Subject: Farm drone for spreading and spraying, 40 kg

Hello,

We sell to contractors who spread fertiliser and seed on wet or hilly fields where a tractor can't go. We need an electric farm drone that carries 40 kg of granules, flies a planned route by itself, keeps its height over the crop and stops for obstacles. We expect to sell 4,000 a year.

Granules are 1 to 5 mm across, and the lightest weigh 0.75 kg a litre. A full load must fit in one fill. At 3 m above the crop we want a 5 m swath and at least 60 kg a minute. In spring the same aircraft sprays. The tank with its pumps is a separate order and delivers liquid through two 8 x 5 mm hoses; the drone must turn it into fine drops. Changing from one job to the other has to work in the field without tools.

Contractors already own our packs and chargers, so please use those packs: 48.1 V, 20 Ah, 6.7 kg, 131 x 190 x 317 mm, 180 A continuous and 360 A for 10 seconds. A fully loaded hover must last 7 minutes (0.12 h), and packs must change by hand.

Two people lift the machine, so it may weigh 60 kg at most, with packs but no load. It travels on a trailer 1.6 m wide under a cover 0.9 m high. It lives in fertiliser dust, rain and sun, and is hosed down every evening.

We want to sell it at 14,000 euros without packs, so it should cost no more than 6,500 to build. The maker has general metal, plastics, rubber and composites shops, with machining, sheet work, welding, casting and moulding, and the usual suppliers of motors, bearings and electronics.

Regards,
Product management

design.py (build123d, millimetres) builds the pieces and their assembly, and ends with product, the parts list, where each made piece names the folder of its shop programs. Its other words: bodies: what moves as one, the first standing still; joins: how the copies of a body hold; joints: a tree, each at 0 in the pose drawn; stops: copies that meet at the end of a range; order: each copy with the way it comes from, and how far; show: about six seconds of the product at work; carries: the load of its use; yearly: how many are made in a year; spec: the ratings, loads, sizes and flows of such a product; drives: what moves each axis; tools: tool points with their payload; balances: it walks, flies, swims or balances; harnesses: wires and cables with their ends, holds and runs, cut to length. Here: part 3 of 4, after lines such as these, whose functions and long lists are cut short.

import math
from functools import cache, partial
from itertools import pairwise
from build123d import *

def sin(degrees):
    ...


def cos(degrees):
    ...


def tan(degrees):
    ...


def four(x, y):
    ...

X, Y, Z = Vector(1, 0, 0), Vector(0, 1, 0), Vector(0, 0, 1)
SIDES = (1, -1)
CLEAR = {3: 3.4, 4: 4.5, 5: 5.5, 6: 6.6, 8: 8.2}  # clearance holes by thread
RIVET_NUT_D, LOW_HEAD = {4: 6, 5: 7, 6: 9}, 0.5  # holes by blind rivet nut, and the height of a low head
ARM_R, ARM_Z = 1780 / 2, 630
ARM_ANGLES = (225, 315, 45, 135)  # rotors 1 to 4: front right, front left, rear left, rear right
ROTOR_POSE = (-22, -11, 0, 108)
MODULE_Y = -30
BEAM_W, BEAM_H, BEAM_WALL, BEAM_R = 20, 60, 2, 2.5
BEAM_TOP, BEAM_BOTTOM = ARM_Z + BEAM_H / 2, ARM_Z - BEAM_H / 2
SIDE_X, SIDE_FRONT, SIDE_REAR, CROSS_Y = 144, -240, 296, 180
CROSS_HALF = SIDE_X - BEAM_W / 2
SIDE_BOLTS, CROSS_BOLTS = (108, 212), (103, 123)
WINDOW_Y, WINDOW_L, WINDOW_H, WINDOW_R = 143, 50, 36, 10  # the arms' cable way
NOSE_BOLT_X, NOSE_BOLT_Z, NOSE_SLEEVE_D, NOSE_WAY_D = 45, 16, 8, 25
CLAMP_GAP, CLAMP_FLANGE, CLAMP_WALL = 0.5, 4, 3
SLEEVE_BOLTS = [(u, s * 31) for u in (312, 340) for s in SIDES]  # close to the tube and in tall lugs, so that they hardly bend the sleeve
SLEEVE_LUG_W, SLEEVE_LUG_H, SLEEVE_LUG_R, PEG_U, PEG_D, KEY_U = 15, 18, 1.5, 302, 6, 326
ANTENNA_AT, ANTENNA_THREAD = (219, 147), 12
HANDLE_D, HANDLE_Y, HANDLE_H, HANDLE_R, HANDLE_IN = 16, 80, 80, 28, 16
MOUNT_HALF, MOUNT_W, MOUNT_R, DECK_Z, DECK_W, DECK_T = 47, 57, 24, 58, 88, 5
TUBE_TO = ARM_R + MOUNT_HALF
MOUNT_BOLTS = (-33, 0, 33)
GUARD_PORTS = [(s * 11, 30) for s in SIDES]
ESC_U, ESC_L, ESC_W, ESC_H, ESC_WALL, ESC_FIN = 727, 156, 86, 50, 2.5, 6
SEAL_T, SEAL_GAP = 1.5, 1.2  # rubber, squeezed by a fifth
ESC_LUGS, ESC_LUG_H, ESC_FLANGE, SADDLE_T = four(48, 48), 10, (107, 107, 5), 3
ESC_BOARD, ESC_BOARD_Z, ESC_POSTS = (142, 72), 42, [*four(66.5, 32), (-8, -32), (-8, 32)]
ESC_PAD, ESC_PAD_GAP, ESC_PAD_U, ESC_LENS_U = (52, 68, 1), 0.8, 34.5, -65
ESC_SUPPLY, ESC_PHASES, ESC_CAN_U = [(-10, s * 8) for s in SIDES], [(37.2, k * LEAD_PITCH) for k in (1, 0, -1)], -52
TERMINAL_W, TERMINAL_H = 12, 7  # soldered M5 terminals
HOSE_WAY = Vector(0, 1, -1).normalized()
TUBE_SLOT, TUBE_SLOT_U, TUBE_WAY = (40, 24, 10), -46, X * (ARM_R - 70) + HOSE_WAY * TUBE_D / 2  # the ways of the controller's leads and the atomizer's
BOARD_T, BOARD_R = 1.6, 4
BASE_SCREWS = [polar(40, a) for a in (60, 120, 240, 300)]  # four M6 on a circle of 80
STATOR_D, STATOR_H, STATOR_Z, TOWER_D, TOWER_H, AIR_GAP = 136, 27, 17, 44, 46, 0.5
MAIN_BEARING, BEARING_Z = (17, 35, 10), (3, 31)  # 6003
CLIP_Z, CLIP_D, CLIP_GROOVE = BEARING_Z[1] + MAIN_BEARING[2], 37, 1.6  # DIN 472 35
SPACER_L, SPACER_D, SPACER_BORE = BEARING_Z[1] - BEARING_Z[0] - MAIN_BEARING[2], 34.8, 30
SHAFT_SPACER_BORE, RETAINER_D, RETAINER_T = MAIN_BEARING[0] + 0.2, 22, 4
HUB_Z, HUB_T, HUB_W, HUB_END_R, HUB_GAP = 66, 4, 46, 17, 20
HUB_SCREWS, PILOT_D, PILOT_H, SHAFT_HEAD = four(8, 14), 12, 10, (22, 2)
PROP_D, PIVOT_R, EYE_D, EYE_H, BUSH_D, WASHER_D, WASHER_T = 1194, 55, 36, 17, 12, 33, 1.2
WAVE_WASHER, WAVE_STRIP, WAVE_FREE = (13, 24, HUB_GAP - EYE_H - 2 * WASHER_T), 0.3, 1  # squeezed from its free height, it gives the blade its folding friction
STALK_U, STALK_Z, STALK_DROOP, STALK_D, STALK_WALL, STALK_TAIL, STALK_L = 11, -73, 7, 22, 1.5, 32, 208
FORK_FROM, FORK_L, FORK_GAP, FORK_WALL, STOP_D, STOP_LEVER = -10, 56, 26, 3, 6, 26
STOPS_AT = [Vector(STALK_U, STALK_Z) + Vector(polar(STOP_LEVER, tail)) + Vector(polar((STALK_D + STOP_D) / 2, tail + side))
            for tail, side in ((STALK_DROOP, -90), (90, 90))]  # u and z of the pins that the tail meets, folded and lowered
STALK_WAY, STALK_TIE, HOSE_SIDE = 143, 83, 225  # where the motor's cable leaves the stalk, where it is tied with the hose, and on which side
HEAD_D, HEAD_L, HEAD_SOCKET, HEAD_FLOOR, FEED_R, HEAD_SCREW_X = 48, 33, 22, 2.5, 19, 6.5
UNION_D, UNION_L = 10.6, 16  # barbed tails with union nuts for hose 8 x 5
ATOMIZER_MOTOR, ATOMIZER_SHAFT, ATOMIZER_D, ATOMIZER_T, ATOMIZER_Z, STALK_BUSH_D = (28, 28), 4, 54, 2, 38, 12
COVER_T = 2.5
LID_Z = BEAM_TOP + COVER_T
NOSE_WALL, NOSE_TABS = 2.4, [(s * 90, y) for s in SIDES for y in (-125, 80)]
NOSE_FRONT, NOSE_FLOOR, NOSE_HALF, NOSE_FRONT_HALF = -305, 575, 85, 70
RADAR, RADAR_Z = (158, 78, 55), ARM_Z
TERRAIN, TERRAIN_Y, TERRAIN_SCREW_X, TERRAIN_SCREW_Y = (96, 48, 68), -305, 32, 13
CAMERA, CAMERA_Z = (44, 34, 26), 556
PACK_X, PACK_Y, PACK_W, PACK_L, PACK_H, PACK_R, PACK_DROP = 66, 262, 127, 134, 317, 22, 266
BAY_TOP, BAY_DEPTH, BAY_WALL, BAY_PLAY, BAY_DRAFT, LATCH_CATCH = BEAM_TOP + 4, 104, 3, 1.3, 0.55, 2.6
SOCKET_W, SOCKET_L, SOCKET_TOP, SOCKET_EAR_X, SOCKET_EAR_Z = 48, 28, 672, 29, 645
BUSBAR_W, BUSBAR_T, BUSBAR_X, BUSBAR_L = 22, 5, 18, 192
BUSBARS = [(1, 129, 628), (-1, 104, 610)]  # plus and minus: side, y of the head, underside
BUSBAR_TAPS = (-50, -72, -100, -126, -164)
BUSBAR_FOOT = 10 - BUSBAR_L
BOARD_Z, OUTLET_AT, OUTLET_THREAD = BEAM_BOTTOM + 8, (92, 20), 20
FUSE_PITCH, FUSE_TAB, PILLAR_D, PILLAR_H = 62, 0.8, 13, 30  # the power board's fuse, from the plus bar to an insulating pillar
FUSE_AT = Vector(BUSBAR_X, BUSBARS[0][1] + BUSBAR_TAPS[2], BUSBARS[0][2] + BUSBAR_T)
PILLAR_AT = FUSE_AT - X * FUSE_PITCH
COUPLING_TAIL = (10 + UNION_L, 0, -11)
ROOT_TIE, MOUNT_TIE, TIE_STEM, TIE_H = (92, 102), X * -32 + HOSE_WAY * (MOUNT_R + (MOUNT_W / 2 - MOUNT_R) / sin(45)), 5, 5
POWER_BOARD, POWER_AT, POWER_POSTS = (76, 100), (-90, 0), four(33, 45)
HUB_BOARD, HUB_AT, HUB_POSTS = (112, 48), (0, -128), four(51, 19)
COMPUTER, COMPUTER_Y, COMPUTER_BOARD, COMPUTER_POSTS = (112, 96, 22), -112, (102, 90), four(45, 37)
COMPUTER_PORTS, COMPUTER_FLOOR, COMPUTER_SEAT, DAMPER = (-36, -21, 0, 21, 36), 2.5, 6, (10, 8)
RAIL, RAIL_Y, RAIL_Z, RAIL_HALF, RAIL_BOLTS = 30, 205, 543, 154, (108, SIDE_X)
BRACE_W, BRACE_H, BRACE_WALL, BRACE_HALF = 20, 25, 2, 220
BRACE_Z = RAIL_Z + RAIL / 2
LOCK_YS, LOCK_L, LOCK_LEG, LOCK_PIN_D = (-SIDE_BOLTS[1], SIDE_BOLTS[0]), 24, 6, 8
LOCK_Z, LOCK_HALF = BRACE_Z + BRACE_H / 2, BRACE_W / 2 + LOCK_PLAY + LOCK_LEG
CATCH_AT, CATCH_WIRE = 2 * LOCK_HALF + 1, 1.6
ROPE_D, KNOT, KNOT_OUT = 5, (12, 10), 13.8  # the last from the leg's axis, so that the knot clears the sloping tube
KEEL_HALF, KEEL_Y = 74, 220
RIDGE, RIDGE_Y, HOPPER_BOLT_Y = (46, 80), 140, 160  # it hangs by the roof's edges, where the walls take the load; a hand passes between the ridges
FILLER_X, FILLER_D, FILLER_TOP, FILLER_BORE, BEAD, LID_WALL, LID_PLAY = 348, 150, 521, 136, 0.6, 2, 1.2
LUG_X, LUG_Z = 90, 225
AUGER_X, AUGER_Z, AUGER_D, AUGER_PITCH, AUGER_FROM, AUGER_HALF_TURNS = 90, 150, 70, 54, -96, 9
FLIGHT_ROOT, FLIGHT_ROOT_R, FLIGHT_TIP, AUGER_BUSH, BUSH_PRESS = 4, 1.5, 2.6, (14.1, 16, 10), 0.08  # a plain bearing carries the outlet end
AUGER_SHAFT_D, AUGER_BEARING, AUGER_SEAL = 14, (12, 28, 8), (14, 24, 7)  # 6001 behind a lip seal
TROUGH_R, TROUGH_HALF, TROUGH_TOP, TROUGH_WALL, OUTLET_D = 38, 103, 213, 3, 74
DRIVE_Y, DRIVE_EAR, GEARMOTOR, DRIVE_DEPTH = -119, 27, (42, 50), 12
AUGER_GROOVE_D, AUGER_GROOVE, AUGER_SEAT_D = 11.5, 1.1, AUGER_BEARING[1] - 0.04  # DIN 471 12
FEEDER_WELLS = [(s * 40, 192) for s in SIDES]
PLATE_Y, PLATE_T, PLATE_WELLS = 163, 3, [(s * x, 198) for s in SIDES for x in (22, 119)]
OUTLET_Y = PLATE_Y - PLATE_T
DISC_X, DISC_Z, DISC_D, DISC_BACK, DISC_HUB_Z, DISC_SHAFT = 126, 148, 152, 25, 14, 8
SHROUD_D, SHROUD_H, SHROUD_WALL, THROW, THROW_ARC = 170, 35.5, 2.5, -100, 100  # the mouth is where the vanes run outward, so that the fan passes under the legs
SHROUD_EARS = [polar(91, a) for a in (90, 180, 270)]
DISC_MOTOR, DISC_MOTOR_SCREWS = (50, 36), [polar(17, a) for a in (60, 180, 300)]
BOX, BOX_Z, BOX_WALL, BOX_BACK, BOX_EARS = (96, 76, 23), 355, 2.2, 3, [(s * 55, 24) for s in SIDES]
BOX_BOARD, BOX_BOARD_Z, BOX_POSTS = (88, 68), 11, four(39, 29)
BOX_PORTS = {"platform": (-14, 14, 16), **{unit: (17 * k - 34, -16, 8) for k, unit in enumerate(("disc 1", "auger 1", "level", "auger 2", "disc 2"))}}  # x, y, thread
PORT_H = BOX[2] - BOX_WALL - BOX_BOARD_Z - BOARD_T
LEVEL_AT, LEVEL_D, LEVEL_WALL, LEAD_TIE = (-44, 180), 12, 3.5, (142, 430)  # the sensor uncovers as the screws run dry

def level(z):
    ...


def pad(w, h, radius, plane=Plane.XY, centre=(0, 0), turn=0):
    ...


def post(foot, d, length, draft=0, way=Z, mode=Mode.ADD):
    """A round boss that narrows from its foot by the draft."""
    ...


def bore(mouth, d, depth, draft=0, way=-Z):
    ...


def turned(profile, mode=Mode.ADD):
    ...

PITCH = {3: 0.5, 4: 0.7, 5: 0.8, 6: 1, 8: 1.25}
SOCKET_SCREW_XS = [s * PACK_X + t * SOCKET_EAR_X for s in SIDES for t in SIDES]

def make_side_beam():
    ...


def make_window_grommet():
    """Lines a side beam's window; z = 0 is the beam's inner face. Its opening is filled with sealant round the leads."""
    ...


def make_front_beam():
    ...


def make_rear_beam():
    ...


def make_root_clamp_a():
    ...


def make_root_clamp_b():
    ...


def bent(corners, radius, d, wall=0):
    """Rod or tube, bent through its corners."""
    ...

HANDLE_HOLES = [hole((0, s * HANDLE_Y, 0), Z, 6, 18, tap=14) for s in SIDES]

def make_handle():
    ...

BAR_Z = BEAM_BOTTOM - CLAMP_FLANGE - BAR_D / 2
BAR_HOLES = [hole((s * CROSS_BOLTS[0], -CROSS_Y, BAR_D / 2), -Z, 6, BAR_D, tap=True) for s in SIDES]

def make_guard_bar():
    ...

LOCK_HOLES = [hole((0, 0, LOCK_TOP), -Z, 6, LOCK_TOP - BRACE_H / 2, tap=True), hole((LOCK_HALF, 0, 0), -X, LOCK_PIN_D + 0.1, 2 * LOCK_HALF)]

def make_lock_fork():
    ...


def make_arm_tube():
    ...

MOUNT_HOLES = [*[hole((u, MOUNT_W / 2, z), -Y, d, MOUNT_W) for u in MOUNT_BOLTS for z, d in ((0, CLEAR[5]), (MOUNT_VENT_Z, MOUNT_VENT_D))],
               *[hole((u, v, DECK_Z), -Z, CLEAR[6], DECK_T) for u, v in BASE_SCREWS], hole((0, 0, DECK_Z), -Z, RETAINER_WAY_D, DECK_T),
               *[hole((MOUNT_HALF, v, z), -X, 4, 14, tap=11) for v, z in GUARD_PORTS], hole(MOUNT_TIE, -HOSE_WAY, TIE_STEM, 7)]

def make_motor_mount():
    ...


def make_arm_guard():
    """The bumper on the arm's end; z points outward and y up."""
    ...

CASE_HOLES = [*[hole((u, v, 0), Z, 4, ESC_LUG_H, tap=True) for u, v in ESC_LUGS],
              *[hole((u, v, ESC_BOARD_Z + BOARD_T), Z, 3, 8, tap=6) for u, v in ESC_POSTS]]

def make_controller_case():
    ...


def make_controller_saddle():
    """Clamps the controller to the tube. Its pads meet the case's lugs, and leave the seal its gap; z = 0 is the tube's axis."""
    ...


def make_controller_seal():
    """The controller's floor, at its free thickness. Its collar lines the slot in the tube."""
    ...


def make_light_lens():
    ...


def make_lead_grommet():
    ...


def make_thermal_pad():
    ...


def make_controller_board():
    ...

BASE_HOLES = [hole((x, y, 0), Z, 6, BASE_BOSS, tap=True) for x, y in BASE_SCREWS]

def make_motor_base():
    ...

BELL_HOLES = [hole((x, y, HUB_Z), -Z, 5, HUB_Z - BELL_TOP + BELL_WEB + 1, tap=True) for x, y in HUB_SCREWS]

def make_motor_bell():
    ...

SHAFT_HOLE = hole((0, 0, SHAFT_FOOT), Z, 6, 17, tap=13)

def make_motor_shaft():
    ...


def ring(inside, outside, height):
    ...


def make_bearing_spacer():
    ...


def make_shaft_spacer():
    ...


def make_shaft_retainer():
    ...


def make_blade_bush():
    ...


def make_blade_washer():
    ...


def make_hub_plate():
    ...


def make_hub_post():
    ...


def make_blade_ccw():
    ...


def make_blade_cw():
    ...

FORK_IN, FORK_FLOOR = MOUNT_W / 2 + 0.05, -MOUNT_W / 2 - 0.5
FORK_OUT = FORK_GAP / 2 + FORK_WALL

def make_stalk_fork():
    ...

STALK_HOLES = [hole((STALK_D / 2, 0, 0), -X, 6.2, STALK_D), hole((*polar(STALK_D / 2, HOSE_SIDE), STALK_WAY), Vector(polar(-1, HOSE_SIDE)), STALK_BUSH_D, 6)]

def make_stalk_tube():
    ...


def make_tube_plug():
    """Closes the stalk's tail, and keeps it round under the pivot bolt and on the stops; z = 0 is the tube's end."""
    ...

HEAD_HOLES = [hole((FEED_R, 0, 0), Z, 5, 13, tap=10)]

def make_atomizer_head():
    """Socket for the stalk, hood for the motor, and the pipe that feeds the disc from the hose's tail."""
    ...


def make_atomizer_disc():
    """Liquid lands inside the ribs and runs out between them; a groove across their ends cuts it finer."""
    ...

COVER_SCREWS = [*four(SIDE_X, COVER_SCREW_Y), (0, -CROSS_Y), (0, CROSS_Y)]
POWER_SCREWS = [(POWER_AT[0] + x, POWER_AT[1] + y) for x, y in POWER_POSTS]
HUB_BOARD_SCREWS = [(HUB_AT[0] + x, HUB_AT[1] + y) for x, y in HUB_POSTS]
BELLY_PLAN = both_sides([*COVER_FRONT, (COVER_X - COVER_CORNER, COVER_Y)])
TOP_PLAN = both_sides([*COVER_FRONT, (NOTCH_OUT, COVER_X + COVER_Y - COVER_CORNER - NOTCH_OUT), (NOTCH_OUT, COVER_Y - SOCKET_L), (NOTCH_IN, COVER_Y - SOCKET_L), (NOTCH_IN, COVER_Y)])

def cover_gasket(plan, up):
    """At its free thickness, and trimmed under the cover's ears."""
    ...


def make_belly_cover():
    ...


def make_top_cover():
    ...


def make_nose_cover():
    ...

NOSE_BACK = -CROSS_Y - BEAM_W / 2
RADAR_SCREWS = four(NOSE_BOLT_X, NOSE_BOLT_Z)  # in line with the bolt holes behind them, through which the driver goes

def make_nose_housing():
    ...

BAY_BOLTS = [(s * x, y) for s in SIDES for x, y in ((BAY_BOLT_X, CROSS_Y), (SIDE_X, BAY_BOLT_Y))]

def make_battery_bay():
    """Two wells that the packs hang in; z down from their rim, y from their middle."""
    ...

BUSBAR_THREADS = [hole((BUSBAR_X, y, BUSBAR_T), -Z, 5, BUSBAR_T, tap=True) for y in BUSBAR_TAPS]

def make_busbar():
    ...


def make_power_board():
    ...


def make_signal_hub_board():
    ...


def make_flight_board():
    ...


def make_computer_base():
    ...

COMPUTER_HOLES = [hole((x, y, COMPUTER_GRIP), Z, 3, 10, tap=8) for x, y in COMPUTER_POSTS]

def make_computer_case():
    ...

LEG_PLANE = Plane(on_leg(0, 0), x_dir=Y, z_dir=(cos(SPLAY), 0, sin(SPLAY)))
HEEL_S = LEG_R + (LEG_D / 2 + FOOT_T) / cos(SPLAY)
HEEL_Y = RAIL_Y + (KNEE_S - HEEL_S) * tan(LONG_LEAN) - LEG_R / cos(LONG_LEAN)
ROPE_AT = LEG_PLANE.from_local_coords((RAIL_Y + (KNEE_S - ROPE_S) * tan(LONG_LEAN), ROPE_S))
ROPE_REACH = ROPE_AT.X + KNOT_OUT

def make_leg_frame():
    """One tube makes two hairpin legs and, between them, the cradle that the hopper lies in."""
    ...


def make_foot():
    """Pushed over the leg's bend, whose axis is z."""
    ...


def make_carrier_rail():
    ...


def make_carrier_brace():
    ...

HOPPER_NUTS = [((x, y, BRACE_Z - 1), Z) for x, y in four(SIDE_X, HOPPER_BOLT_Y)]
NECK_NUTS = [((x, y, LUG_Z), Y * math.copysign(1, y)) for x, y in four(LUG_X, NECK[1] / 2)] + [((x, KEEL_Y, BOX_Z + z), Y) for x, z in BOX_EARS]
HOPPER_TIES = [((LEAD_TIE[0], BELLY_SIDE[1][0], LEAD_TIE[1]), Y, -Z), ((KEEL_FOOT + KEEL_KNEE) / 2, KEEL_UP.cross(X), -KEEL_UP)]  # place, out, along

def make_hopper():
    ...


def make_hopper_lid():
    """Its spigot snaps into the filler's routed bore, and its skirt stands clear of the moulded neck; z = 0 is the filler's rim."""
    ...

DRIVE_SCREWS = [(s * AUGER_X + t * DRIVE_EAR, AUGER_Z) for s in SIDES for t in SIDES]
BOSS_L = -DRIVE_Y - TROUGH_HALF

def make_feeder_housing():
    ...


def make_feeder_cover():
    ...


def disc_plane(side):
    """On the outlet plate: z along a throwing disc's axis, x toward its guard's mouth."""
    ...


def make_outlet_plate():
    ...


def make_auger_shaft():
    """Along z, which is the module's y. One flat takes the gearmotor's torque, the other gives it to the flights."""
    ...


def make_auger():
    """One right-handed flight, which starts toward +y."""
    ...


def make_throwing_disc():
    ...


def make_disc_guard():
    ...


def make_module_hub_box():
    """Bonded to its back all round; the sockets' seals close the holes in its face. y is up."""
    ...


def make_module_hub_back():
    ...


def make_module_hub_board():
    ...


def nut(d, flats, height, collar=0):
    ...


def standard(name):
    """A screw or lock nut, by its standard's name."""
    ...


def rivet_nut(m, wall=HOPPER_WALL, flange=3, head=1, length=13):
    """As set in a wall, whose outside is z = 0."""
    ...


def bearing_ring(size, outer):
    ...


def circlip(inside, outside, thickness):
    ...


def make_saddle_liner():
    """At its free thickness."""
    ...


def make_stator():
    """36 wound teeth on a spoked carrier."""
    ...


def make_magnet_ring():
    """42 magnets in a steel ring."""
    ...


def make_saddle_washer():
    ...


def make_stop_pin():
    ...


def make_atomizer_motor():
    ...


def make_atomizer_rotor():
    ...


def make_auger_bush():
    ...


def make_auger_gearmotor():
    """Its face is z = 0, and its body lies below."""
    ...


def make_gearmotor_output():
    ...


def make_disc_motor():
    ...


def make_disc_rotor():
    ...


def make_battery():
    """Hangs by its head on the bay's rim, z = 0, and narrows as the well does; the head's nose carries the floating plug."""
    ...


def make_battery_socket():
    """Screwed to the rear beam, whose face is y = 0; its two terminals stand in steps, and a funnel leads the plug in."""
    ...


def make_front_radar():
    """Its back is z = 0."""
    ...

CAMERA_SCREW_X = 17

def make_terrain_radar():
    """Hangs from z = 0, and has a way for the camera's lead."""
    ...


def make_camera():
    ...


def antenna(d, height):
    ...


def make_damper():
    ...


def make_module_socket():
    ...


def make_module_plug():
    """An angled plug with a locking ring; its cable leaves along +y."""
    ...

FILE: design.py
def make_lock_pin():
    r = LOCK_PIN_D / 2
    with BuildPart() as pin:
        turned([(0, 20), (3, 20), (3, 17), (10, 17, 2), (10, 11, 2), (6, 8), (6, 0), (r, 0), (r, -2 * LOCK_HALF - 7), (r - 1, -2 * LOCK_HALF - 8), (0, -2 * LOCK_HALF - 8)])
        bore((-r, 0, -CATCH_AT), CATCH_WIRE + 0.2, LOCK_PIN_D, way=X)
    return pin.part


def make_safety_clip():
    """Its straight leg, along x, goes through the pin; the other springs over it."""
    hump = (LOCK_PIN_D + CATCH_WIRE) / 2 / cos(30)
    return bent([(-9, 0, 0), (20, 0, 0), (20, 8, 0), (11, 8, 0), (5, hump - 5 * tan(30), 0), (0, hump, 0), (-5, hump - 5 * tan(30), 0), (-9, hump, 0)], 3, CATCH_WIRE)


def make_leg_rope():
    """Along z, about its middle, with its first knot; the second is tied when the rope is through both legs."""
    with BuildPart() as rope:
        post((0, 0, -ROPE_REACH - KNOT[1]), ROPE_D, 2 * ROPE_REACH + 1.5 * KNOT[1])
        post((0, 0, ROPE_REACH), *KNOT)
    return rope.part


def cable_bush(way=STALK_BUSH_D - 2.4):
    """z = 0 is the outside of the wall."""
    r = STALK_BUSH_D / 2
    with BuildPart() as bush:
        turned([(way / 2, -5.3), (r - 0.3, -5.3), (r + 0.6, -4.2), (r, -4.2), (r, 0), (r + 1.5, 0), (r + 1.5, 1.2, 0.8), (way / 2, 1.2)])
    return bush.part


def tie_mount(wall):
    """The bundle lies along x on its bridge; the slit arrowhead springs out behind the wall."""
    r = TIE_STEM / 2 - 0.05
    with BuildPart() as mount:
        extrude(pad(16, 12, 3), 1.2)
        extrude(pad(12, 5, 1), TIE_H)
        extrude(pad(6, 8, 0, level(1.2)), 2.2, mode=Mode.SUBTRACT)
        turned([(0, 0), (r, 0), (r, -wall), (r + 0.55, -wall), (r - 0.7, -wall - 3), (0, -wall - 3)])
        extrude(pad(1.6, 2 * TIE_STEM, 0), -wall - 3, mode=Mode.SUBTRACT)
    return mount.part


def make_hose_tail():
    """The union nut draws the hose onto the barb inside it."""
    with BuildPart() as tail:
        turned([(1.5, -8), (2.5, -8), (2.5, 0), (4, 0), (4, 3), (UNION_D / 2, 3), (UNION_D / 2, UNION_L, 0.8), (4, UNION_L), (4, 5), (2.6, 5), (2.6, 11), (3.2, 11), (2.5, UNION_L), (1.5, UNION_L)])
    return tail.part


def make_hose_coupling():
    """Shuts by itself when the spray module's hose is pulled off. Its stud stands on z = 0, and its hose tail points along x."""
    length, _, z = COUPLING_TAIL
    with BuildPart() as coupling:
        post((0, 0, 0), ANTENNA_THREAD, 12)
        extrude(pad(2 * (length - UNION_L), 20, 3), 2 * z)
        post((0, 0, z), 16, 24, way=-X)
        bore((-24, 0, z), 8, 18, way=X)
        bore((-6, 0, z), 3, length, way=X)
        add(Plane((length - UNION_L, 0, z), z_dir=X) * make_hose_tail())
    return coupling.part


def make_level_sensor():
    with BuildPart() as sensor:
        turned([(0, -16), (LEVEL_D / 2, -16, 2), (LEVEL_D / 2, 0), (8, 0), (8, 8, 2), (0, 8)])
    return sensor.part


def make_board_terminal():
    with BuildPart() as block:
        extrude(pad(TERMINAL_W, TERMINAL_W, 1), TERMINAL_H)
        bore((0, 0, TERMINAL_H), 5, TERMINAL_H)
    return block.part


def make_supply_fuse():
    """Its tabs lie on z = 0, with one hole at the origin and the other toward -x."""
    with BuildPart() as fuse:
        extrude(pad(FUSE_PITCH + 11, 10, 2, centre=(-FUSE_PITCH / 2, 0)), FUSE_TAB)
        post((19 - FUSE_PITCH / 2, 0, FUSE_TAB / 2), 10.3, 38, way=-X)
        for x in (0, -FUSE_PITCH):
            bore((x, 0, FUSE_TAB), CLEAR[5], FUSE_TAB)
    return fuse.part


def make_fuse_pillar():
    with BuildPart() as pillar:
        with BuildSketch():
            RegularPolygon(PILLAR_D / 2, 6, major_radius=False, rotation=30)
        extrude(amount=-PILLAR_H)
        bore((0, 0, 0), 5, 10)
        bore((0, 0, -PILLAR_H), 5, 10, way=Z)
    return pillar.part


def port_socket(d):
    """Soldered to the board; z = 0 is its sealed shoulder, inside the box's face."""
    with BuildPart() as socket:
        post((0, 0, 0), d + 4, PORT_H, way=-Z)
        post((0, 0, 0), d, 12)
    return socket.part


def port_tail(d):
    """Where the cable leaves a port's plug."""
    return 12 + d, 0, 16 + d


def port_plug(d):
    reach, _, z = port_tail(d)
    with BuildPart() as plug:
        turned([(d / 2, 6.5), (d / 2 + 1.5, 6.5), (d / 2 + 1.5, 15), (d / 2 + 1, 15), (d / 2 + 1, z + d / 2 + 1, 2), (0, z + d / 2 + 1), (0, 12), (d / 2, 12)])
        post((0, 0, z), 0.75 * d + 2, reach, 2, X)
    return plug.part


# ---- Places

def at(point, way=Z, across=None):
    """The place at a point whose z lies along way, and whose x along across."""
    return Plane(point, x_dir=across, z_dir=way).location


def each(frames, *places):
    return [frame * place for frame in frames for place in places]


def spot(frame, *point):
    return (frame * Pos(*point)).position


def heading(frame, way):
    return spot(frame, *way) - frame.position


HERE, FLIP = Location(), Rot(180, 0, 0)
CENTRE, MODULE = Pos(0, 0, ARM_Z), Pos(0, MODULE_Y, 0)
ARMS = [CENTRE * Rot(0, 0, a) for a in ARM_ANGLES]
MOUNTS, CONTROLLERS, MOTORS = each(ARMS, Pos(ARM_R, 0, 0)), each(ARMS, Pos(ESC_U, 0, 0)), each(ARMS, Pos(ARM_R, 0, DECK_Z))
GUARDS = each(ARMS, at((TUBE_TO, 0, 0), X, Y))
ROTORS = [Pos(motor.position) * Rot(0, 0, a) for motor, a in zip(MOTORS, ROTOR_POSE)]
BLADE_Z, HUB_TOP = HUB_Z + HUB_T + WASHER_T + EYE_H / 2, HUB_Z + 2 * HUB_T + HUB_GAP
BLADES = each(ROTORS, *[Rot(0, 0, a) * Pos(PIVOT_R, 0, BLADE_Z) for a in (0, 180)])
STALKS = each(MOUNTS[2:], at((STALK_U, 0, STALK_Z), (-cos(STALK_DROOP), 0, -sin(STALK_DROOP)), -Y))
HEADS = each(STALKS, Pos(0, 0, STALK_L) * Rot(0, 0, HOSE_SIDE))
CLAMP_TOP, CLAMP_UNDER = BEAM_TOP + CLAMP_FLANGE, BEAM_BOTTOM - CLAMP_FLANGE
LOCK_BOLTS = [(s * SIDE_X, y) for s in SIDES for y in LOCK_YS]
BAR_BOLTS = [(s * CROSS_BOLTS[0], -CROSS_Y) for s in SIDES]
CORNER_BOLTS = [p for y in SIDE_BOLTS for p in four(SIDE_X, y)] + [p for x in CROSS_BOLTS for p in four(x, CROSS_Y)]
NUT_BOLTS = [p for p in CORNER_BOLTS if p not in LOCK_BOLTS + BAR_BOLTS]
ANTENNAS = [Pos(x, y, CLAMP_TOP) for x, y in four(*ANTENNA_AT)]
BARS = [Pos(0, y, z + BUSBAR_T * (s < 0)) * Rot(0, 90 - 90 * s, 0) for s, y, z in BUSBARS]
COMPUTER_AT = Pos(0, COMPUTER_Y, LID_Z + DAMPER[1])
RADAR_AT, CAMERA_AT = at((0, NOSE_FRONT, RADAR_Z), -Y, X), at((0, TERRAIN_Y - TERRAIN[1] / 2, CAMERA_Z), -Y, X)
LEGS = each([MODULE], HERE, Rot(0, 0, 180))
AUGERS = [MODULE * at((s * AUGER_X, 0, AUGER_Z), Y, X) for s in SIDES]
DISCS = [MODULE * disc_plane(s).location for s in SIDES]
BOX_AT = MODULE * at((0, KEEL_Y + 1 + BOX_BACK, BOX_Z), Y, -X)
PORTS = {unit: BOX_AT * Pos(x, y, BOX[2] - BOX_WALL) * Rot(0, 0, 180 if y > 0 else -90) for unit, (x, y, _) in BOX_PORTS.items()}
TERMINALS = each(CONTROLLERS, *[Pos(u, -y, ESC_BOARD_Z) * FLIP for u, y in ESC_SUPPLY + ESC_PHASES])

BLACK, CHARCOAL, GREY, PALE, RED = "#1b1d20 plastic", "#3f464c plastic", "#a9a89e plastic", "#d5d5cf plastic", "#ee2f38 plastic"
ANODISED, COATED, STAINLESS = "#24282d anodised aluminium", "#2d3034 paint", "stainless steel"
ALU, PROFILE, CAST, NYLON, POLYESTER = "aluminium 6061-T6", "aluminium 6063-T6", "aluminium A380", "PA6-GF30", "PBT-GF30"
PIECES, SHAPES, PLACES = {}, {}, {}


def made(name, shape, material, finish, places, **more):
    PIECES[name], SHAPES[name], PLACES[name] = dict(folder=shape.__name__.removeprefix("make_"), material=material, finish=finish, **more), shape, places


def bought(name, sold_as, shape, places, **more):
    PIECES[name], SHAPES[name], PLACES[name] = dict(bought=sold_as, **more), shape, places


def fastener(name, size, places):
    bought(name, size, lambda: standard(size), places, material="stainless steel 304", finish=STAINLESS)


WIDE = {5: (5.3, 15, 1.2), 6: (6.4, 18, 1.6)}  # DIN 9021


def on_washers(name, m, places):
    """Lays wide washers on plastic, and gives the places on top of them."""
    bought(name, "large washer {} x {} x {} to DIN 9021".format(*WIDE[m]), lambda: ring(*WIDE[m]), places, material="stainless steel 304", finish=STAINLESS, grams=m - 3.4)
    return each(places, Pos(0, 0, WIDE[m][2]))


def thread(d, mouth, way, length, male=False, pitch=None):
    return {"male": male, "d": d, "pitch": pitch or PITCH[d], "from": Vector(mouth), "to": Vector(mouth) + way * length}


def tapped(holes):
    return [thread(h["d"], h["at"], h["way"], h["depth"] if h["tap"] is True else h["tap"]) for h in holes if "tap" in h]


def copies(*names, share=0, of=1):
    """The copies of some pieces, or one of so many equal shares of them."""
    return [f"{name}-{k + 1}" for name in names for k in range(len(PLACES[name])) if k * of // len(PLACES[name]) == share]


def placed(name):
    shape = SHAPES[name]()
    return [place * shape for place in PLACES[name]]


# Screws in tapped metal and plain nuts are set with thread locker.

# Frame
made("Side beam", make_side_beam, ALU, ANODISED, [Pos(s * SIDE_X, 0, ARM_Z) for s in SIDES])
made("Front beam", make_front_beam, ALU, ANODISED, [Pos(0, -CROSS_Y, ARM_Z)])
made("Rear beam", make_rear_beam, ALU, ANODISED, [Pos(0, CROSS_Y, ARM_Z)])
made("Root clamp A", make_root_clamp_a, CAST, COATED, each([CENTRE], Rot(0, 0, 180), FLIP, HERE, Rot(0, 180, 0)))  # on top at arms 1 and 3
made("Root clamp B", make_root_clamp_b, CAST, COATED, each([CENTRE], FLIP, Rot(0, 0, 180), Rot(0, 180, 0), HERE))

made("Lock fork", make_lock_fork, ALU, ANODISED, [Pos(x, y, LOCK_Z) for x, y in LOCK_BOLTS], threads=tapped(LOCK_HOLES))
made("Handle", make_handle, PROFILE, COATED, [Rot(0, 0, a) * Pos(SIDE_X, 0, BEAM_TOP) for a in (0, 180)], threads=tapped(HANDLE_HOLES))
made("Guard bar", make_guard_bar, PROFILE, "#e0262e paint", [Pos(0, 0, BAR_Z)], threads=tapped(BAR_HOLES))
fastener("Frame bolt", "ISO4762 M6x80", [Pos(x, y, CLAMP_TOP) for x, y in NUT_BOLTS + BAR_BOLTS])
fastener("Lock bolt", "ISO4762 M6x80", [Pos(x, y, CLAMP_TOP) for x, y in LOCK_BOLTS])
fastener("Frame nut", "ISO7040 M6", [at((x, y, CLAMP_UNDER), -Z) for x, y in NUT_BOLTS])
fastener("Clamp bolt", "ISO4762 M6x45", each(ARMS, *[Pos(u, v, SLEEVE_LUG_H) for u, v in SLEEVE_BOLTS]))  # tightened crosswise to 6 N m
fastener("Clamp nut", "ISO7040 M6", each(ARMS, *[Pos(u, v, -SLEEVE_LUG_H) * FLIP for u, v in SLEEVE_BOLTS]))
fastener("Handle bolt", "ISO4762 M6x70", [at((x, y, BEAM_BOTTOM), -Z) for x, y in four(SIDE_X, HANDLE_Y)])
ANTENNA_STUD = [thread(ANTENNA_THREAD, (0, 0, 0), -Z, 12, True, 1)]
bought("RTK antenna", "helical RTK GNSS antenna on an M12 stud, with lead", lambda: antenna(20, 70), ANTENNAS[:2], finish=BLACK, material="ASA", grams=45, threads=ANTENNA_STUD)
bought("Radio antenna", "radio antenna on an M12 stud, with lead", lambda: antenna(14, 90), ANTENNAS[2:], finish=BLACK, material="ASA", grams=35, threads=ANTENNA_STUD)
bought("Antenna nut", "thin nut M12 x 1", lambda: nut(ANTENNA_THREAD, 18, 6), each(ANTENNAS, Pos(0, 0, -CLAMP_FLANGE) * FLIP), finish=STAINLESS, grams=8,
       threads=[thread(ANTENNA_THREAD, (0, 0, 0), Z, 6, pitch=1)])
BEAM_NUTS = [at((x, y, ARM_Z + s * BEAM_H / 2), Z * s) for s in SIDES for x, y in COVER_SCREWS] + [at((x, CROSS_Y - BEAM_W / 2, SOCKET_EAR_Z), -Y) for x in SOCKET_SCREW_XS]
bought("Beam rivet nut", "knurled blind rivet nut M4, low head", lambda: rivet_nut(4, BEAM_WALL, 0.5, LOW_HEAD, 9), BEAM_NUTS, set=True, material="stainless steel 304", grams=1.3,
       threads=[thread(4, (0, 0, LOW_HEAD), -Z, 9.5)])

# Arms
bought("Arm tube", "roll-wrapped carbon fibre tube 50 x 3 with a glass skin, cut and drilled by its maker", make_arm_tube, ARMS, finish="#1f2226 plastic", grams=465)
TUBE_BUSHES = each(ARMS, at(TUBE_WAY, HOSE_WAY))
bought("Blind bush", "blind rubber bush for a 12 hole", lambda: cable_bush(0), TUBE_BUSHES[:2], finish="black rubber", material="rubber EPDM", grams=0.8)
bought("Arm bush", "rubber cable bush for a 12 hole", cable_bush, TUBE_BUSHES[2:], finish="black rubber", material="rubber EPDM", grams=0.3)
made("Motor mount", make_motor_mount, PROFILE, ANODISED, MOUNTS, threads=tapped(MOUNT_HOLES))
made("Arm guard", make_arm_guard, "PA6", RED, GUARDS)
fastener("Guard screw", "ISO4762 M4x12", each(GUARDS, *[Pos(x, y, 3) for x, y in GUARD_PORTS]))
PLAIN_BOLTS = each(MOUNTS[:2], *[Pos(u, 0, 0) for u in MOUNT_BOLTS]) + each(MOUNTS[2:], Pos(MOUNT_BOLTS[0], 0, 0))
FORK_BOLTS = each(MOUNTS[2:], *[Pos(u, 0, 0) for u in MOUNT_BOLTS[1:]])
fastener("Mount bolt", "ISO4762 M5x65", each(PLAIN_BOLTS, at(Y * MOUNT_W / 2, Y)))
fastener("Mount nut", "ISO7040 M5", each(PLAIN_BOLTS, at(-Y * MOUNT_W / 2, -Y)))
made("Controller case", make_controller_case, CAST, COATED, CONTROLLERS, threads=tapped(CASE_HOLES))
made("Controller saddle", make_controller_saddle, NYLON, BLACK, CONTROLLERS)
made("Controller seal", make_controller_seal, "rubber EPDM", "black rubber", CONTROLLERS)
bought("Saddle liner", "self-adhesive EPDM foam tape 3 mm", make_saddle_liner, CONTROLLERS, finish="black rubber", material="foam", grams=6)
made("Controller board", make_controller_board, "FR4", "green plastic", each(CONTROLLERS, Pos(0, 0, ESC_BOARD_Z + BOARD_T) * FLIP))
bought("Board terminal", "surface-mount power terminal M5, tinned brass, 180 A", make_board_terminal, TERMINALS, finish="tin", material="brass C360", grams=7,
       threads=[thread(5, (0, 0, TERMINAL_H), -Z, TERMINAL_H)])
fastener("Board terminal screw", "ISO7380 M5x6", each(TERMINALS, Pos(0, 0, TERMINAL_H)))  # the lug lifts the head by 1.2
made("Thermal pad", make_thermal_pad, "silicone", "grey rubber", each(CONTROLLERS, Pos(ESC_PAD_U, 0, ESC_BOARD_Z + BOARD_T)))
made("Light lens", make_light_lens, "PC", "#f08a8a plastic", each(CONTROLLERS, Pos(ESC_LENS_U, 0, ESC_H)))
made("Lead grommet", make_lead_grommet, "rubber EPDM", "black rubber", each(CONTROLLERS, at((ESC_L / 2 - 4.4, 0, 0), X, Y)))
fastener("Controller board screw", "ISO7380 M3x6", each(CONTROLLERS, *[Pos(u, v, ESC_BOARD_Z) * FLIP for u, v in ESC_POSTS]))
fastener("Saddle screw", "ISO7380 M4x12", each(CONTROLLERS, *[Pos(u, v, -SEAL_GAP - SADDLE_T) * FLIP for u, v in ESC_LUGS]))

# Motors and propellers
MAIN_MOTOR = "frameless brushless outrunner motor 136 x 27, 78 rpm/V, 48 V 4000 W"
made("Motor base", make_motor_base, CAST, COATED, MOTORS, threads=tapped(BASE_HOLES))
fastener("Motor screw", "ISO4762 M6x16", each(MOTORS, *[Pos(u, v, -DECK_T) * FLIP for u, v in BASE_SCREWS]))
bought("Stator", MAIN_MOTOR, make_stator, each(MOTORS, Pos(0, 0, STATOR_Z)), finish="copper", material="electrical steel M270-35A", grams=1150)
bought("Magnet ring", MAIN_MOTOR, make_magnet_ring, ROTORS, finish="blackened steel", material="mild steel S235", grams=410)
bought("Motor bearing outer", "BEARING 6003", lambda: bearing_ring(MAIN_BEARING, True), each(MOTORS, *[Pos(0, 0, z) for z in BEARING_Z]))
bought("Motor bearing inner", "BEARING 6003", lambda: bearing_ring(MAIN_BEARING, False), each(MOTORS, *[Pos(0, 0, z) for z in BEARING_Z]))
made("Bearing spacer", make_bearing_spacer, ALU, "aluminium", each(MOTORS, Pos(0, 0, BEARING_Z[1] - SPACER_L)))
bought("Circlip", "internal circlip DIN 472 35", lambda: circlip(31, CLIP_D, 1.5), each(MOTORS, Pos(0, 0, CLIP_Z)), flexible=True, material="stainless spring steel 301", grams=4)
made("Motor bell", make_motor_bell, CAST, COATED, ROTORS, threads=tapped(BELL_HOLES))
made("Motor shaft", make_motor_shaft, "stainless steel 303", STAINLESS, ROTORS, threads=tapped([SHAFT_HOLE]))
made("Shaft spacer", make_shaft_spacer, ALU, "aluminium", each(ROTORS, Pos(0, 0, BEARING_Z[1] - SPACER_L)))
made("Shaft retainer", make_shaft_retainer, "stainless steel 303", STAINLESS, each(ROTORS, Pos(0, 0, BEARING_Z[0] - RETAINER_T)))
fastener("Retainer screw", "ISO7380 M6x16", each(ROTORS, Pos(0, 0, BEARING_Z[0] - RETAINER_T) * FLIP))
made("Hub plate", make_hub_plate, ALU, ANODISED, each(ROTORS, Pos(0, 0, HUB_Z), Pos(0, 0, HUB_TOP - HUB_T)))
made("Hub post", make_hub_post, CAST, COATED, each(ROTORS, Pos(0, 0, HUB_Z + HUB_T)))
fastener("Hub screw", "ISO4762 M5x40", each(ROTORS, *[Pos(x, y, HUB_TOP) for x, y in HUB_SCREWS]))
made("Blade CCW", make_blade_ccw, POLYESTER, "#2c333c plastic", BLADES[0:2] + BLADES[4:6])
made("Blade CW", make_blade_cw, POLYESTER, "#2c333c plastic", BLADES[2:4] + BLADES[6:8])
made("Blade bush", make_blade_bush, "stainless steel 304", STAINLESS, each(BLADES, Pos(0, 0, -EYE_H / 2 - WASHER_T)))
made("Blade washer", make_blade_washer, "acetal (POM)", "white plastic", each(BLADES, Pos(0, 0, -EYE_H / 2 - WASHER_T), Pos(0, 0, EYE_H / 2)))
bought("Blade wave washer", f"wave spring washer {WAVE_WASHER[0]} x {WAVE_WASHER[1]} x {WAVE_STRIP}, three waves, {WAVE_FREE} mm high when free", lambda: ring(*WAVE_WASHER),
       each(BLADES, Pos(0, 0, EYE_H / 2 + WASHER_T)), material="stainless spring steel 301", finish=STAINLESS, grams=0.8)
fastener("Blade bolt", "ISO7380 M8x40", each(BLADES, Pos(0, 0, HUB_Z - BLADE_Z) * FLIP))
fastener("Blade nut", "ISO7040 M8", each(BLADES, Pos(0, 0, HUB_TOP - BLADE_Z)))

# Atomizer stalks
ATOMIZER = "sealed brushless atomizer motor 28 x 28 with CAN driver, 48 V 70 W"
made("Stalk fork", make_stalk_fork, PROFILE, ANODISED, MOUNTS[2:])
fastener("Fork bolt", "ISO4762 M5x70", each(FORK_BOLTS, at(Y * (FORK_IN + FORK_WALL), Y)))
fastener("Fork nut", "ISO7040 M5", each(FORK_BOLTS, at(-Y * (FORK_IN + FORK_WALL), -Y)))
bought("Stop pin", f"slotted spring pin {STOP_D} x {2 * FORK_OUT:g} to ISO 8752", make_stop_pin,
       each(MOUNTS[2:], *[at((p.X, -FORK_OUT, p.Y), Y, slot) for p, slot in zip(STOPS_AT, (-Z, -X))]), finish=STAINLESS, material="stainless spring steel 301", grams=4.4)
made("Stalk tube", make_stalk_tube, ALU, ANODISED, STALKS)
made("Tube plug", make_tube_plug, "PA6", BLACK, each(STALKS, Pos(0, 0, -STALK_TAIL)))
bought("Cable bush", "rubber cable bush for a 12 hole", cable_bush, each(STALKS, at(STALK_HOLES[1]["at"], -STALK_HOLES[1]["way"])), finish="black rubber",
       material="rubber EPDM", grams=0.3)
bought("Saddle washer", "nylon saddle washer M6 for 22 tube", make_saddle_washer, each(STALKS, *[at((0, 0, 0), X * s, Z) for s in SIDES]), finish=BLACK, material="PA6", grams=1)
fastener("Stalk bolt", "ISO4762 M6x40", each(STALKS, at(X * FORK_OUT, X)))
fastener("Stalk nut", "ISO7040 M6", each(STALKS, at(-X * FORK_OUT, -X)))
made("Atomizer head", make_atomizer_head, NYLON, BLACK, HEADS, threads=tapped(HEAD_HOLES))
bought("Hose tail", "barbed hose tail M5 with union nut, for hose 8 x 5", make_hose_tail, each(HEADS, Pos(FEED_R, 0, 0) * FLIP), finish=STAINLESS, material="stainless steel 316", grams=6,
       threads=[thread(5, (0, 0, 0), -Z, 8, True)])
bought("Atomizer motor", ATOMIZER, make_atomizer_motor, each(HEADS, Pos(0, 0, HEAD_FLOOR)), finish="aluminium", grams=75,
       threads=[thread(3, (0, s * HEAD_SCREW_X, 0), Z, 7) for s in SIDES])
bought("Atomizer rotor", ATOMIZER, make_atomizer_rotor, each(HEADS, Pos(0, 0, ATOMIZER_Z)), finish=STAINLESS, grams=2.2, threads=[thread(3, (0, 0, 1), Z, 4.5, True)])
fastener("Atomizer screw", "ISO7380 M3x8", each(HEADS, *[Pos(0, s * HEAD_SCREW_X, 0) * FLIP for s in SIDES]))
made("Atomizer disc", make_atomizer_disc, "acetal (POM)", CHARCOAL, each(HEADS, Pos(0, 0, ATOMIZER_Z)))
bought("Atomizer nut", "ISO4032 M3", lambda: nut(3, 5.5, 2.4), each(HEADS, Pos(0, 0, ATOMIZER_Z + ATOMIZER_T)), finish=STAINLESS)

# Centre body
made("Belly cover", make_belly_cover, "PC-ABS V0", BLACK, [Pos(0, 0, BEAM_BOTTOM)])
made("Top cover", make_top_cover, "PC-ABS V0", BLACK, [Pos(0, 0, BEAM_TOP)])
for title, plan, up in (("Belly", BELLY_PLAN, -1), ("Top", TOP_PLAN, 1)):
    bought(f"{title} gasket", "self-adhesive closed-cell EPDM foam tape 9.5 x 6", partial(cover_gasket, plan, up), PLACES[f"{title} cover"], finish="black rubber", material="foam", grams=9)
made("Window grommet", make_window_grommet, "rubber EPDM", "black rubber", [at((x, y, ARM_Z), X * x, Y * y) for x, y in four(CROSS_HALF, WINDOW_Y)])
made("Nose cover", make_nose_cover, "ASA", RED, [Pos(0, 0, LID_Z)])
made("Nose housing", make_nose_housing, NYLON, BLACK, [Pos(0, 0, LID_Z)])
fastener("Belly screw", "ISO7380 M4x12", [at((x, y, BEAM_BOTTOM - COVER_T), -Z) for x, y in COVER_SCREWS])
fastener("Top screw", "ISO7380 M4x12", [Pos(x, y, LID_Z) for x, y in COVER_SCREWS])
fastener("Nose cover screw", "TAPPING 2.9x9.5", [Pos(x, y, LID_Z + NOSE_WALL) for x, y in NOSE_TABS])
bought("Nose sleeve", "spacer sleeve 5.3 x 8 x 18", lambda: ring(5.3, NOSE_SLEEVE_D, BEAM_W - BEAM_WALL), [at((x, NOSE_BACK, ARM_Z + z), Y) for x, z in RADAR_SCREWS],
       finish="aluminium", material=ALU, grams=1.4)
fastener("Nose bolt", "ISO4762 M5x35", [at((x, NOSE_BACK + BEAM_W, ARM_Z + z), Y) for x, z in RADAR_SCREWS])
NOSE_WALLS = [(x, ARM_Z + z, COVER_T + 0.9 * (LID_Z - ARM_Z - z + WIDE[5][1] / 2) / (LID_Z - NOSE_FLOOR - COVER_T)) for x, z in RADAR_SCREWS]
fastener("Nose nut", "ISO7040 M5", on_washers("Nose washer", 5, [at((x, NOSE_BACK - wall, z), -Y) for x, z, wall in NOSE_WALLS]))
bought("Front radar", "obstacle radar 40 m, CAN, 12 V 6 W", make_front_radar, [RADAR_AT], finish=CHARCOAL, material="PC", grams=520,
       threads=[thread(4, (x, y, 0), Z, 9) for x, y in RADAR_SCREWS])
fastener("Radar screw", "ISO7380 M4x10", [at((x, NOSE_FRONT + wall, z), Y) for x, z, wall in NOSE_WALLS])
bought("Terrain radar", "terrain radar, CAN, 12 V 3 W", make_terrain_radar, [Pos(0, TERRAIN_Y, NOSE_FLOOR)], finish=BLACK, material="PC", grams=210,
       threads=[t for s in SIDES for t in (thread(4, (s * TERRAIN_SCREW_X, TERRAIN_SCREW_Y, 0), -Z, 9), thread(3, (s * CAMERA_SCREW_X, -TERRAIN[1] / 2, CAMERA_Z - NOSE_FLOOR), Y, 7))])
fastener("Terrain screw", "ISO7380 M4x10", [Pos(s * TERRAIN_SCREW_X, TERRAIN_Y + TERRAIN_SCREW_Y, NOSE_FLOOR + COVER_T) for s in SIDES])
bought("Camera", "sealed pilot camera with its own video encoder and 5.8 GHz link, CAN, 12 V 4 W", make_camera, [CAMERA_AT], finish=BLACK, material="PC", grams=45)
fastener("Camera screw", "ISO7380 M3x8", each([CAMERA_AT], *[Pos(s * CAMERA_SCREW_X, 0, COVER_T) for s in SIDES]))
made("Battery bay", make_battery_bay, NYLON, GREY, [Pos(0, PACK_Y, BAY_TOP)])
fastener("Bay bolt", "ISO4762 M6x75", on_washers("Bay washer", 6, [Pos(x, y, BAY_TOP) for x, y in BAY_BOLTS]))
fastener("Bay nut", "ISO7040 M6", [at((x, y, BEAM_BOTTOM), -Z, X) for x, y in BAY_BOLTS])
bought("Battery", "lithium polymer battery pack 13S 48.1 V 20 Ah 180 A (360 A for 10 s), with BMS protection, thermistor, fuse and power switch", make_battery,
       [Pos(s * PACK_X, PACK_Y, BAY_TOP) for s in SIDES], finish=PALE, material="PC-ABS", grams=6700)
bought("Battery socket", "battery socket 60 V 200 A (400 A for 10 s) with CAN contacts", make_battery_socket, [Pos(s * PACK_X, CROSS_Y - BEAM_W / 2, BEAM_BOTTOM) for s in SIDES],
       finish=BLACK, material=NYLON, grams=160, threads=[thread(5, (0, y - CROSS_Y + BEAM_W / 2, z - BEAM_BOTTOM), -Z, 8) for _, y, z in BUSBARS])
fastener("Socket screw", "ISO7380 M4x12", [at((x, CROSS_Y - BEAM_W / 2 - 4, SOCKET_EAR_Z), -Y) for x in SOCKET_SCREW_XS])
made("Busbar", make_busbar, "copper", "tin", BARS, threads=tapped(BUSBAR_THREADS))
fastener("Busbar screw", "ISO4762 M5x10", [Pos(s * PACK_X, y, z + BUSBAR_T) for _, y, z in BUSBARS for s in SIDES])
TAPS = [Vector(s * BUSBAR_X, y + tap, z + BUSBAR_T) for s, y, z in BUSBARS for tap in BUSBAR_TAPS]
fastener("Terminal screw", "ISO7380 M5x8", [Pos(tap + Z * FUSE_TAB * (tap == FUSE_AT)) for tap in TAPS])  # lug and spring washer lift the head by 3
bought("Supply fuse", "fuse 10 x 38 with bolt tabs, 15 A, 1000 V DC, breaks 30 kA", make_supply_fuse, [Pos(FUSE_AT)], finish="white plastic", grams=11)
bought("Fuse pillar", "insulating pillar M5 x 30 with brass inserts", make_fuse_pillar, [Pos(PILLAR_AT)], finish=BLACK, grams=12,
       threads=[thread(5, (0, 0, 0), -Z, 10), thread(5, (0, 0, -PILLAR_H), Z, 10)])
fastener("Pillar screw", "ISO7380 M5x12", [at((PILLAR_AT.X, PILLAR_AT.Y, BEAM_BOTTOM - COVER_T), -Z)])
fastener("Fuse screw", "ISO7380 M5x8", [Pos(PILLAR_AT + Z * FUSE_TAB)])
fastener("Busbar foot screw", "TAPPING 2.9x13", [Pos(s * BUSBAR_X, y + BUSBAR_FOOT, z + BUSBAR_T) for s, y, z in BUSBARS])
made("Power board", make_power_board, "FR4", "green plastic", [Pos(*POWER_AT, BOARD_Z)])
made("Signal hub board", make_signal_hub_board, "FR4", "green plastic", [Pos(*HUB_AT, BOARD_Z)])
fastener("Board screw", "TAPPING 2.9x9.5", [Pos(x, y, BOARD_Z + BOARD_T) for x, y in POWER_SCREWS + HUB_BOARD_SCREWS])
bought("Module socket", "sealed 6-pole panel socket M20, 60 V 10 A", make_module_socket, [Pos(*OUTLET_AT, BEAM_BOTTOM - COVER_T)], finish=BLACK, material=NYLON, grams=18,
       threads=[thread(OUTLET_THREAD, (0, 0, 0), Z, 10, True, 1), thread(OUTLET_THREAD, (0, 0, -3), -Z, 5, True, 1)])
bought("Socket nut", "panel nut M20 x 1", lambda: nut(OUTLET_THREAD, 24, 4), [Pos(*OUTLET_AT, BEAM_BOTTOM)], finish=BLACK, material=NYLON, grams=2,
       threads=[thread(OUTLET_THREAD, (0, 0, 0), Z, 4, pitch=1)])
bought("Module plug", "sealed 6-pole angled plug M20, 60 V 10 A", make_module_plug, [Pos(*OUTLET_AT, BEAM_BOTTOM - COVER_T)], finish=BLACK, material=NYLON, grams=30,
       threads=[thread(OUTLET_THREAD, (0, 0, -3.5), -Z, 4.5, pitch=1)])
COUPLINGS = [at((x, y, CLAMP_UNDER), Z, heading(arm, X)) for (x, y), arm in zip(four(*ANTENNA_AT), ARMS)][2:]
bought("Hose coupling", "valved hose coupling on an M12 stud, with barb and union nut for hose 8 x 5", make_hose_coupling, COUPLINGS, finish=BLACK, material="acetal (POM)", grams=16,
       threads=[thread(ANTENNA_THREAD, (0, 0, 0), Z, 12, True, 1)])
bought("Coupling nut", "thin nut M12 x 1", lambda: nut(ANTENNA_THREAD, 18, 6), each(COUPLINGS, Pos(0, 0, CLAMP_FLANGE)), finish=STAINLESS, grams=8,
       threads=[thread(ANTENNA_THREAD, (0, 0, 0), Z, 6, pitch=1)])
TIES = [at((x, y, BEAM_BOTTOM), Z, (math.copysign(1, x), math.copysign(1, y), 0)) for x, y in four(*ROOT_TIE)] + [MODULE * at(*tie) for tie in HOPPER_TIES]
TIES += each(MOUNTS[2:], at(MOUNT_TIE, HOSE_WAY, X))
bought("Tie mount", "arrowhead cable tie mount for walls to 3", lambda: tie_mount(3.1), TIES[:6], finish=BLACK, material="PA6", grams=0.5)
bought("Arm tie mount", "arrowhead cable tie mount for walls to 5.5", lambda: tie_mount(5.6), TIES[6:], finish=BLACK, material="PA6", grams=0.5)
made("Computer base", make_computer_base, "PC-ABS", BLACK, [COMPUTER_AT])
made("Flight board", make_flight_board, "FR4", "green plastic", [COMPUTER_AT * Pos(0, 0, COMPUTER_SEAT)])
made("Computer case", make_computer_case, CAST, "grey paint", [COMPUTER_AT * Pos(0, 0, COMPUTER_FLOOR)], threads=tapped(COMPUTER_HOLES))
bought("Damper", "vibration mount 10 x 8, M3 stud and M3 hole", make_damper, [Pos(x, COMPUTER_Y + y, LID_Z) for x, y in COMPUTER_POSTS], finish="black rubber", grams=2,
       threads=[thread(3, (0, 0, 0), Z, 5), thread(3, (0, 0, DAMPER[1]), Z, 14, True)])
fastener("Damper screw", "ISO7380 M3x6", [at((x, COMPUTER_Y + y, BEAM_TOP), -Z) for x, y in COMPUTER_POSTS])

# Spreading module
AUGER_DRIVE, DISC_DRIVE = "brushless gear motor 42 mm 14:1 with Hall encoder and CAN driver, 48 V 75 W", "sealed brushless motor 50 x 36 with CAN driver, 48 V 120 W"
made("Leg frame", make_leg_frame, ALU, "#323b46 paint", LEGS)
made("Foot", make_foot, "rubber EPDM", "black rubber", each(LEGS, *[LEG_PLANE.location * Pos(s * HEEL_Y, HEEL_S) for s in SIDES]))
LEG_ROPE = "braided polyester rope 5 mm, 0.8 m long, breaking load 4 kN"
bought("Leg rope", LEG_ROPE, make_leg_rope, [MODULE * at((0, s * ROPE_AT.Y, ROPE_AT.Z), X) for s in SIDES], finish=RED, grams=13)
bought("Leg knot", LEG_ROPE, lambda: ring(ROPE_D, *KNOT), each(PLACES["Leg rope"], Pos(0, 0, -ROPE_REACH - KNOT[1])), finish=RED, grams=2)
made("Carrier rail", make_carrier_rail, PROFILE, ANODISED, [MODULE * Pos(0, s * RAIL_Y, RAIL_Z) for s in SIDES])
made("Carrier brace", make_carrier_brace, ALU, ANODISED, [MODULE * Pos(s * SIDE_X, 0, LOCK_Z) for s in SIDES])
fastener("Leg bolt", "ISO7380 M6x40", [MODULE * Pos(x, y, BRACE_Z) for x, y in four(RAIL_BOLTS[0], RAIL_Y)])
fastener("Brace bolt", "ISO4762 M6x65", [MODULE * Pos(x, y, BRACE_Z + BRACE_H) for x, y in four(SIDE_X, RAIL_Y)])
fastener("Carrier nut", "ISO7040 M6", [MODULE * at((*p, BRACE_Z - RAIL), -Z, X) for x in RAIL_BOLTS for p in four(x, RAIL_Y)])
LOCKS = [at((math.copysign(SIDE_X + LOCK_HALF, x), y, LOCK_Z), X * x, -Y * y) for x, y in LOCK_BOLTS]
bought("Lock pin", "clevis pin 8 x 42 with knob", make_lock_pin, LOCKS, material="stainless steel 304", grams=28)
bought("Safety clip", "spring cotter clip 1.6 for an 8 pin", make_safety_clip, each(LOCKS, Pos(0, 0, -CATCH_AT)), flexible=True, material="stainless spring steel 301", grams=1)
made("Hopper", make_hopper, "HDPE", "#e8e9e2 plastic", [MODULE])
made("Hopper lid", make_hopper_lid, "TPE", "#dde2e4 plastic", each(LEGS, Pos(FILLER_X, 0, FILLER_TOP)))
for title, m, nuts in (("Hopper rivet nut", 6, HOPPER_NUTS), ("Neck rivet nut", 5, NECK_NUTS)):
    bought(title, f"blind rivet nut M{m}", lambda m=m: rivet_nut(m), [MODULE * at(p, out) for p, out in nuts], set=True, material="stainless steel 304", grams=m - 2,
           threads=[thread(m, (0, 0, 1), -Z, 14)])
fastener("Hopper bolt", "ISO7380 M6x40", [MODULE * Pos(x, y, BRACE_Z + BRACE_H) for x, y in four(SIDE_X, HOPPER_BOLT_Y)])
bought("Level sensor", "capacitive level sensor M12, 5 V", make_level_sensor, [MODULE * at((LEVEL_AT[0], TROUGH_HALF, LEVEL_AT[1]), Y)], finish=BLACK, material="PP", grams=12,
       threads=[thread(LEVEL_D, (0, 0, 0), -Z, 14, True, 1)])
bought("Sensor nut", "panel nut M12 x 1", lambda: nut(LEVEL_D, 17, 4), each(PLACES["Level sensor"], Pos(0, 0, -LEVEL_WALL) * FLIP), finish=BLACK, material=NYLON, grams=1,
       threads=[thread(LEVEL_D, (0, 0, 0), Z, 4, pitch=1)])
made("Feeder housing", make_feeder_housing, NYLON, BLACK, [MODULE])
fastener("Lug screw", "ISO4762 M5x20", on_washers("Lug washer", 5, [MODULE * at((x, y, LUG_Z), Y * y) for x, y in four(LUG_X, TROUGH_HALF)]))
made("Feeder cover", make_feeder_cover, "ASA", "#4a5258 plastic", [MODULE])
fastener("Feeder cover screw", "TAPPING 4.2x16", [MODULE * at((x, DRIVE_Y - 3, z), -Y) for x, z in FEEDER_WELLS])
made("Outlet plate", make_outlet_plate, NYLON, BLACK, [MODULE])

fastener("Plate screw", "TAPPING 4.2x16", [MODULE * at((x, TROUGH_HALF + BOSS_L + 3, z), Y) for x, z in PLATE_WELLS])
made("Auger shaft", make_auger_shaft, "stainless steel 303", STAINLESS, AUGERS)
made("Auger", make_auger, "acetal (POM)", "#e9e6da plastic", AUGERS)
bought("Auger bush", "dry-running polymer plain bearing 14 x 16 x 10", make_auger_bush, each(AUGERS, Pos(0, 0, OUTLET_Y - AUGER_BUSH[2])), finish=GREY, material="PA6", grams=0.7)
bought("Auger seal", "radial shaft seal 14 x 24 x 7", lambda: ring(*AUGER_SEAL), each(AUGERS, Pos(0, 0, -TROUGH_HALF - AUGER_SEAL[2])), finish="black rubber", material="rubber NBR", grams=4)
bought("Auger bearing outer", "BEARING 6001", lambda: bearing_ring(AUGER_BEARING, True), each(AUGERS, Pos(0, 0, DRIVE_Y)))
bought("Auger bearing inner", "BEARING 6001", lambda: bearing_ring(AUGER_BEARING, False), each(AUGERS, Pos(0, 0, DRIVE_Y)))
bought("Auger circlip", "external circlip DIN 471 12", lambda: circlip(AUGER_GROOVE_D, 15.6, 1), each(AUGERS, Pos(0, 0, DRIVE_Y - 1)), flexible=True,
       material="stainless spring steel 301", grams=0.5)
bought("Auger gearmotor", AUGER_DRIVE, make_auger_gearmotor, each(AUGERS, Pos(0, 0, DRIVE_Y)), finish="aluminium", grams=380)
bought("Gearmotor output", AUGER_DRIVE, make_gearmotor_output, each(AUGERS, Pos(0, 0, DRIVE_Y)), finish=STAINLESS, grams=25)
fastener("Gearmotor screw", "TAPPING 4.2x16", [MODULE * at((x, DRIVE_Y - 3, z), -Y) for x, z in DRIVE_SCREWS])
made("Disc guard", make_disc_guard, NYLON, "#b9b9b4 plastic", DISCS)
fastener("Disc guard screw", "TAPPING 4.2x16", each(DISCS, *[Pos(x, y, 3) for x, y in SHROUD_EARS]))
made("Throwing disc", make_throwing_disc, "PA6", CHARCOAL, DISCS)
bought("Disc motor", DISC_DRIVE, make_disc_motor, each(DISCS, Pos(0, 0, SHROUD_H)), finish=ANODISED, grams=310, threads=[thread(4, (x, y, 0), Z, 9) for x, y in DISC_MOTOR_SCREWS])
bought("Disc rotor", DISC_DRIVE, make_disc_rotor, each(DISCS, Pos(0, 0, DISC_HUB_Z + 3)), finish=STAINLESS, grams=14, threads=[thread(4, (0, 0, 0), Z, 9)])
fastener("Disc motor screw", "ISO7380 M4x10", each(DISCS, *[Pos(x, y, SHROUD_H - SHROUD_WALL) * FLIP for x, y in DISC_MOTOR_SCREWS]))
fastener("Disc hub screw", "ISO7380 M4x10", each(DISCS, Pos(0, 0, DISC_HUB_Z) * FLIP))
made("Module hub box", make_module_hub_box, "ASA", BLACK, [BOX_AT])
made("Module hub back", make_module_hub_back, "ASA", BLACK, [BOX_AT])
made("Module hub board", make_module_hub_board, "FR4", "green plastic", [BOX_AT * Pos(0, 0, BOX_BOARD_Z + BOARD_T) * Rot(0, 180, 0)])
fastener("Module board screw", "TAPPING 2.9x9.5", [BOX_AT * Pos(x, y, BOX_BOARD_Z) * FLIP for x, y in BOX_POSTS])
fastener("Box screw", "ISO7380 M5x16", [BOX_AT * Pos(x, y, 0) for x, y in BOX_EARS])
for title, d, rating in (("Inlet", 16, "6-pole, 60 V 7 A"), ("Port", 8, "4-pole, 60 V 4 A")):
    ports = [PORTS[unit] for unit, port in BOX_PORTS.items() if port[2] == d]
    bought(f"{title} socket", f"sealed board socket M{d}, {rating}", partial(port_socket, d), ports, finish="nickel", grams=d * d / 16, threads=[thread(d, (0, 0, 0), Z, 12, True, 1)])
    bought(f"{title} nut", f"panel nut M{d} x 1", partial(nut, d, d + 3, 3), each(ports, Pos(0, 0, BOX_WALL)), finish="nickel", grams=d / 6, threads=[thread(d, (0, 0, 0), Z, 3, pitch=1)])
    bought(f"{title} plug", f"sealed angled plug M{d}, {rating}", partial(port_plug, d), ports, finish=BLACK, material=NYLON, grams=d * d / 12, threads=[thread(d, (0, 0, 6.5), Z, 5.5, pitch=1)])
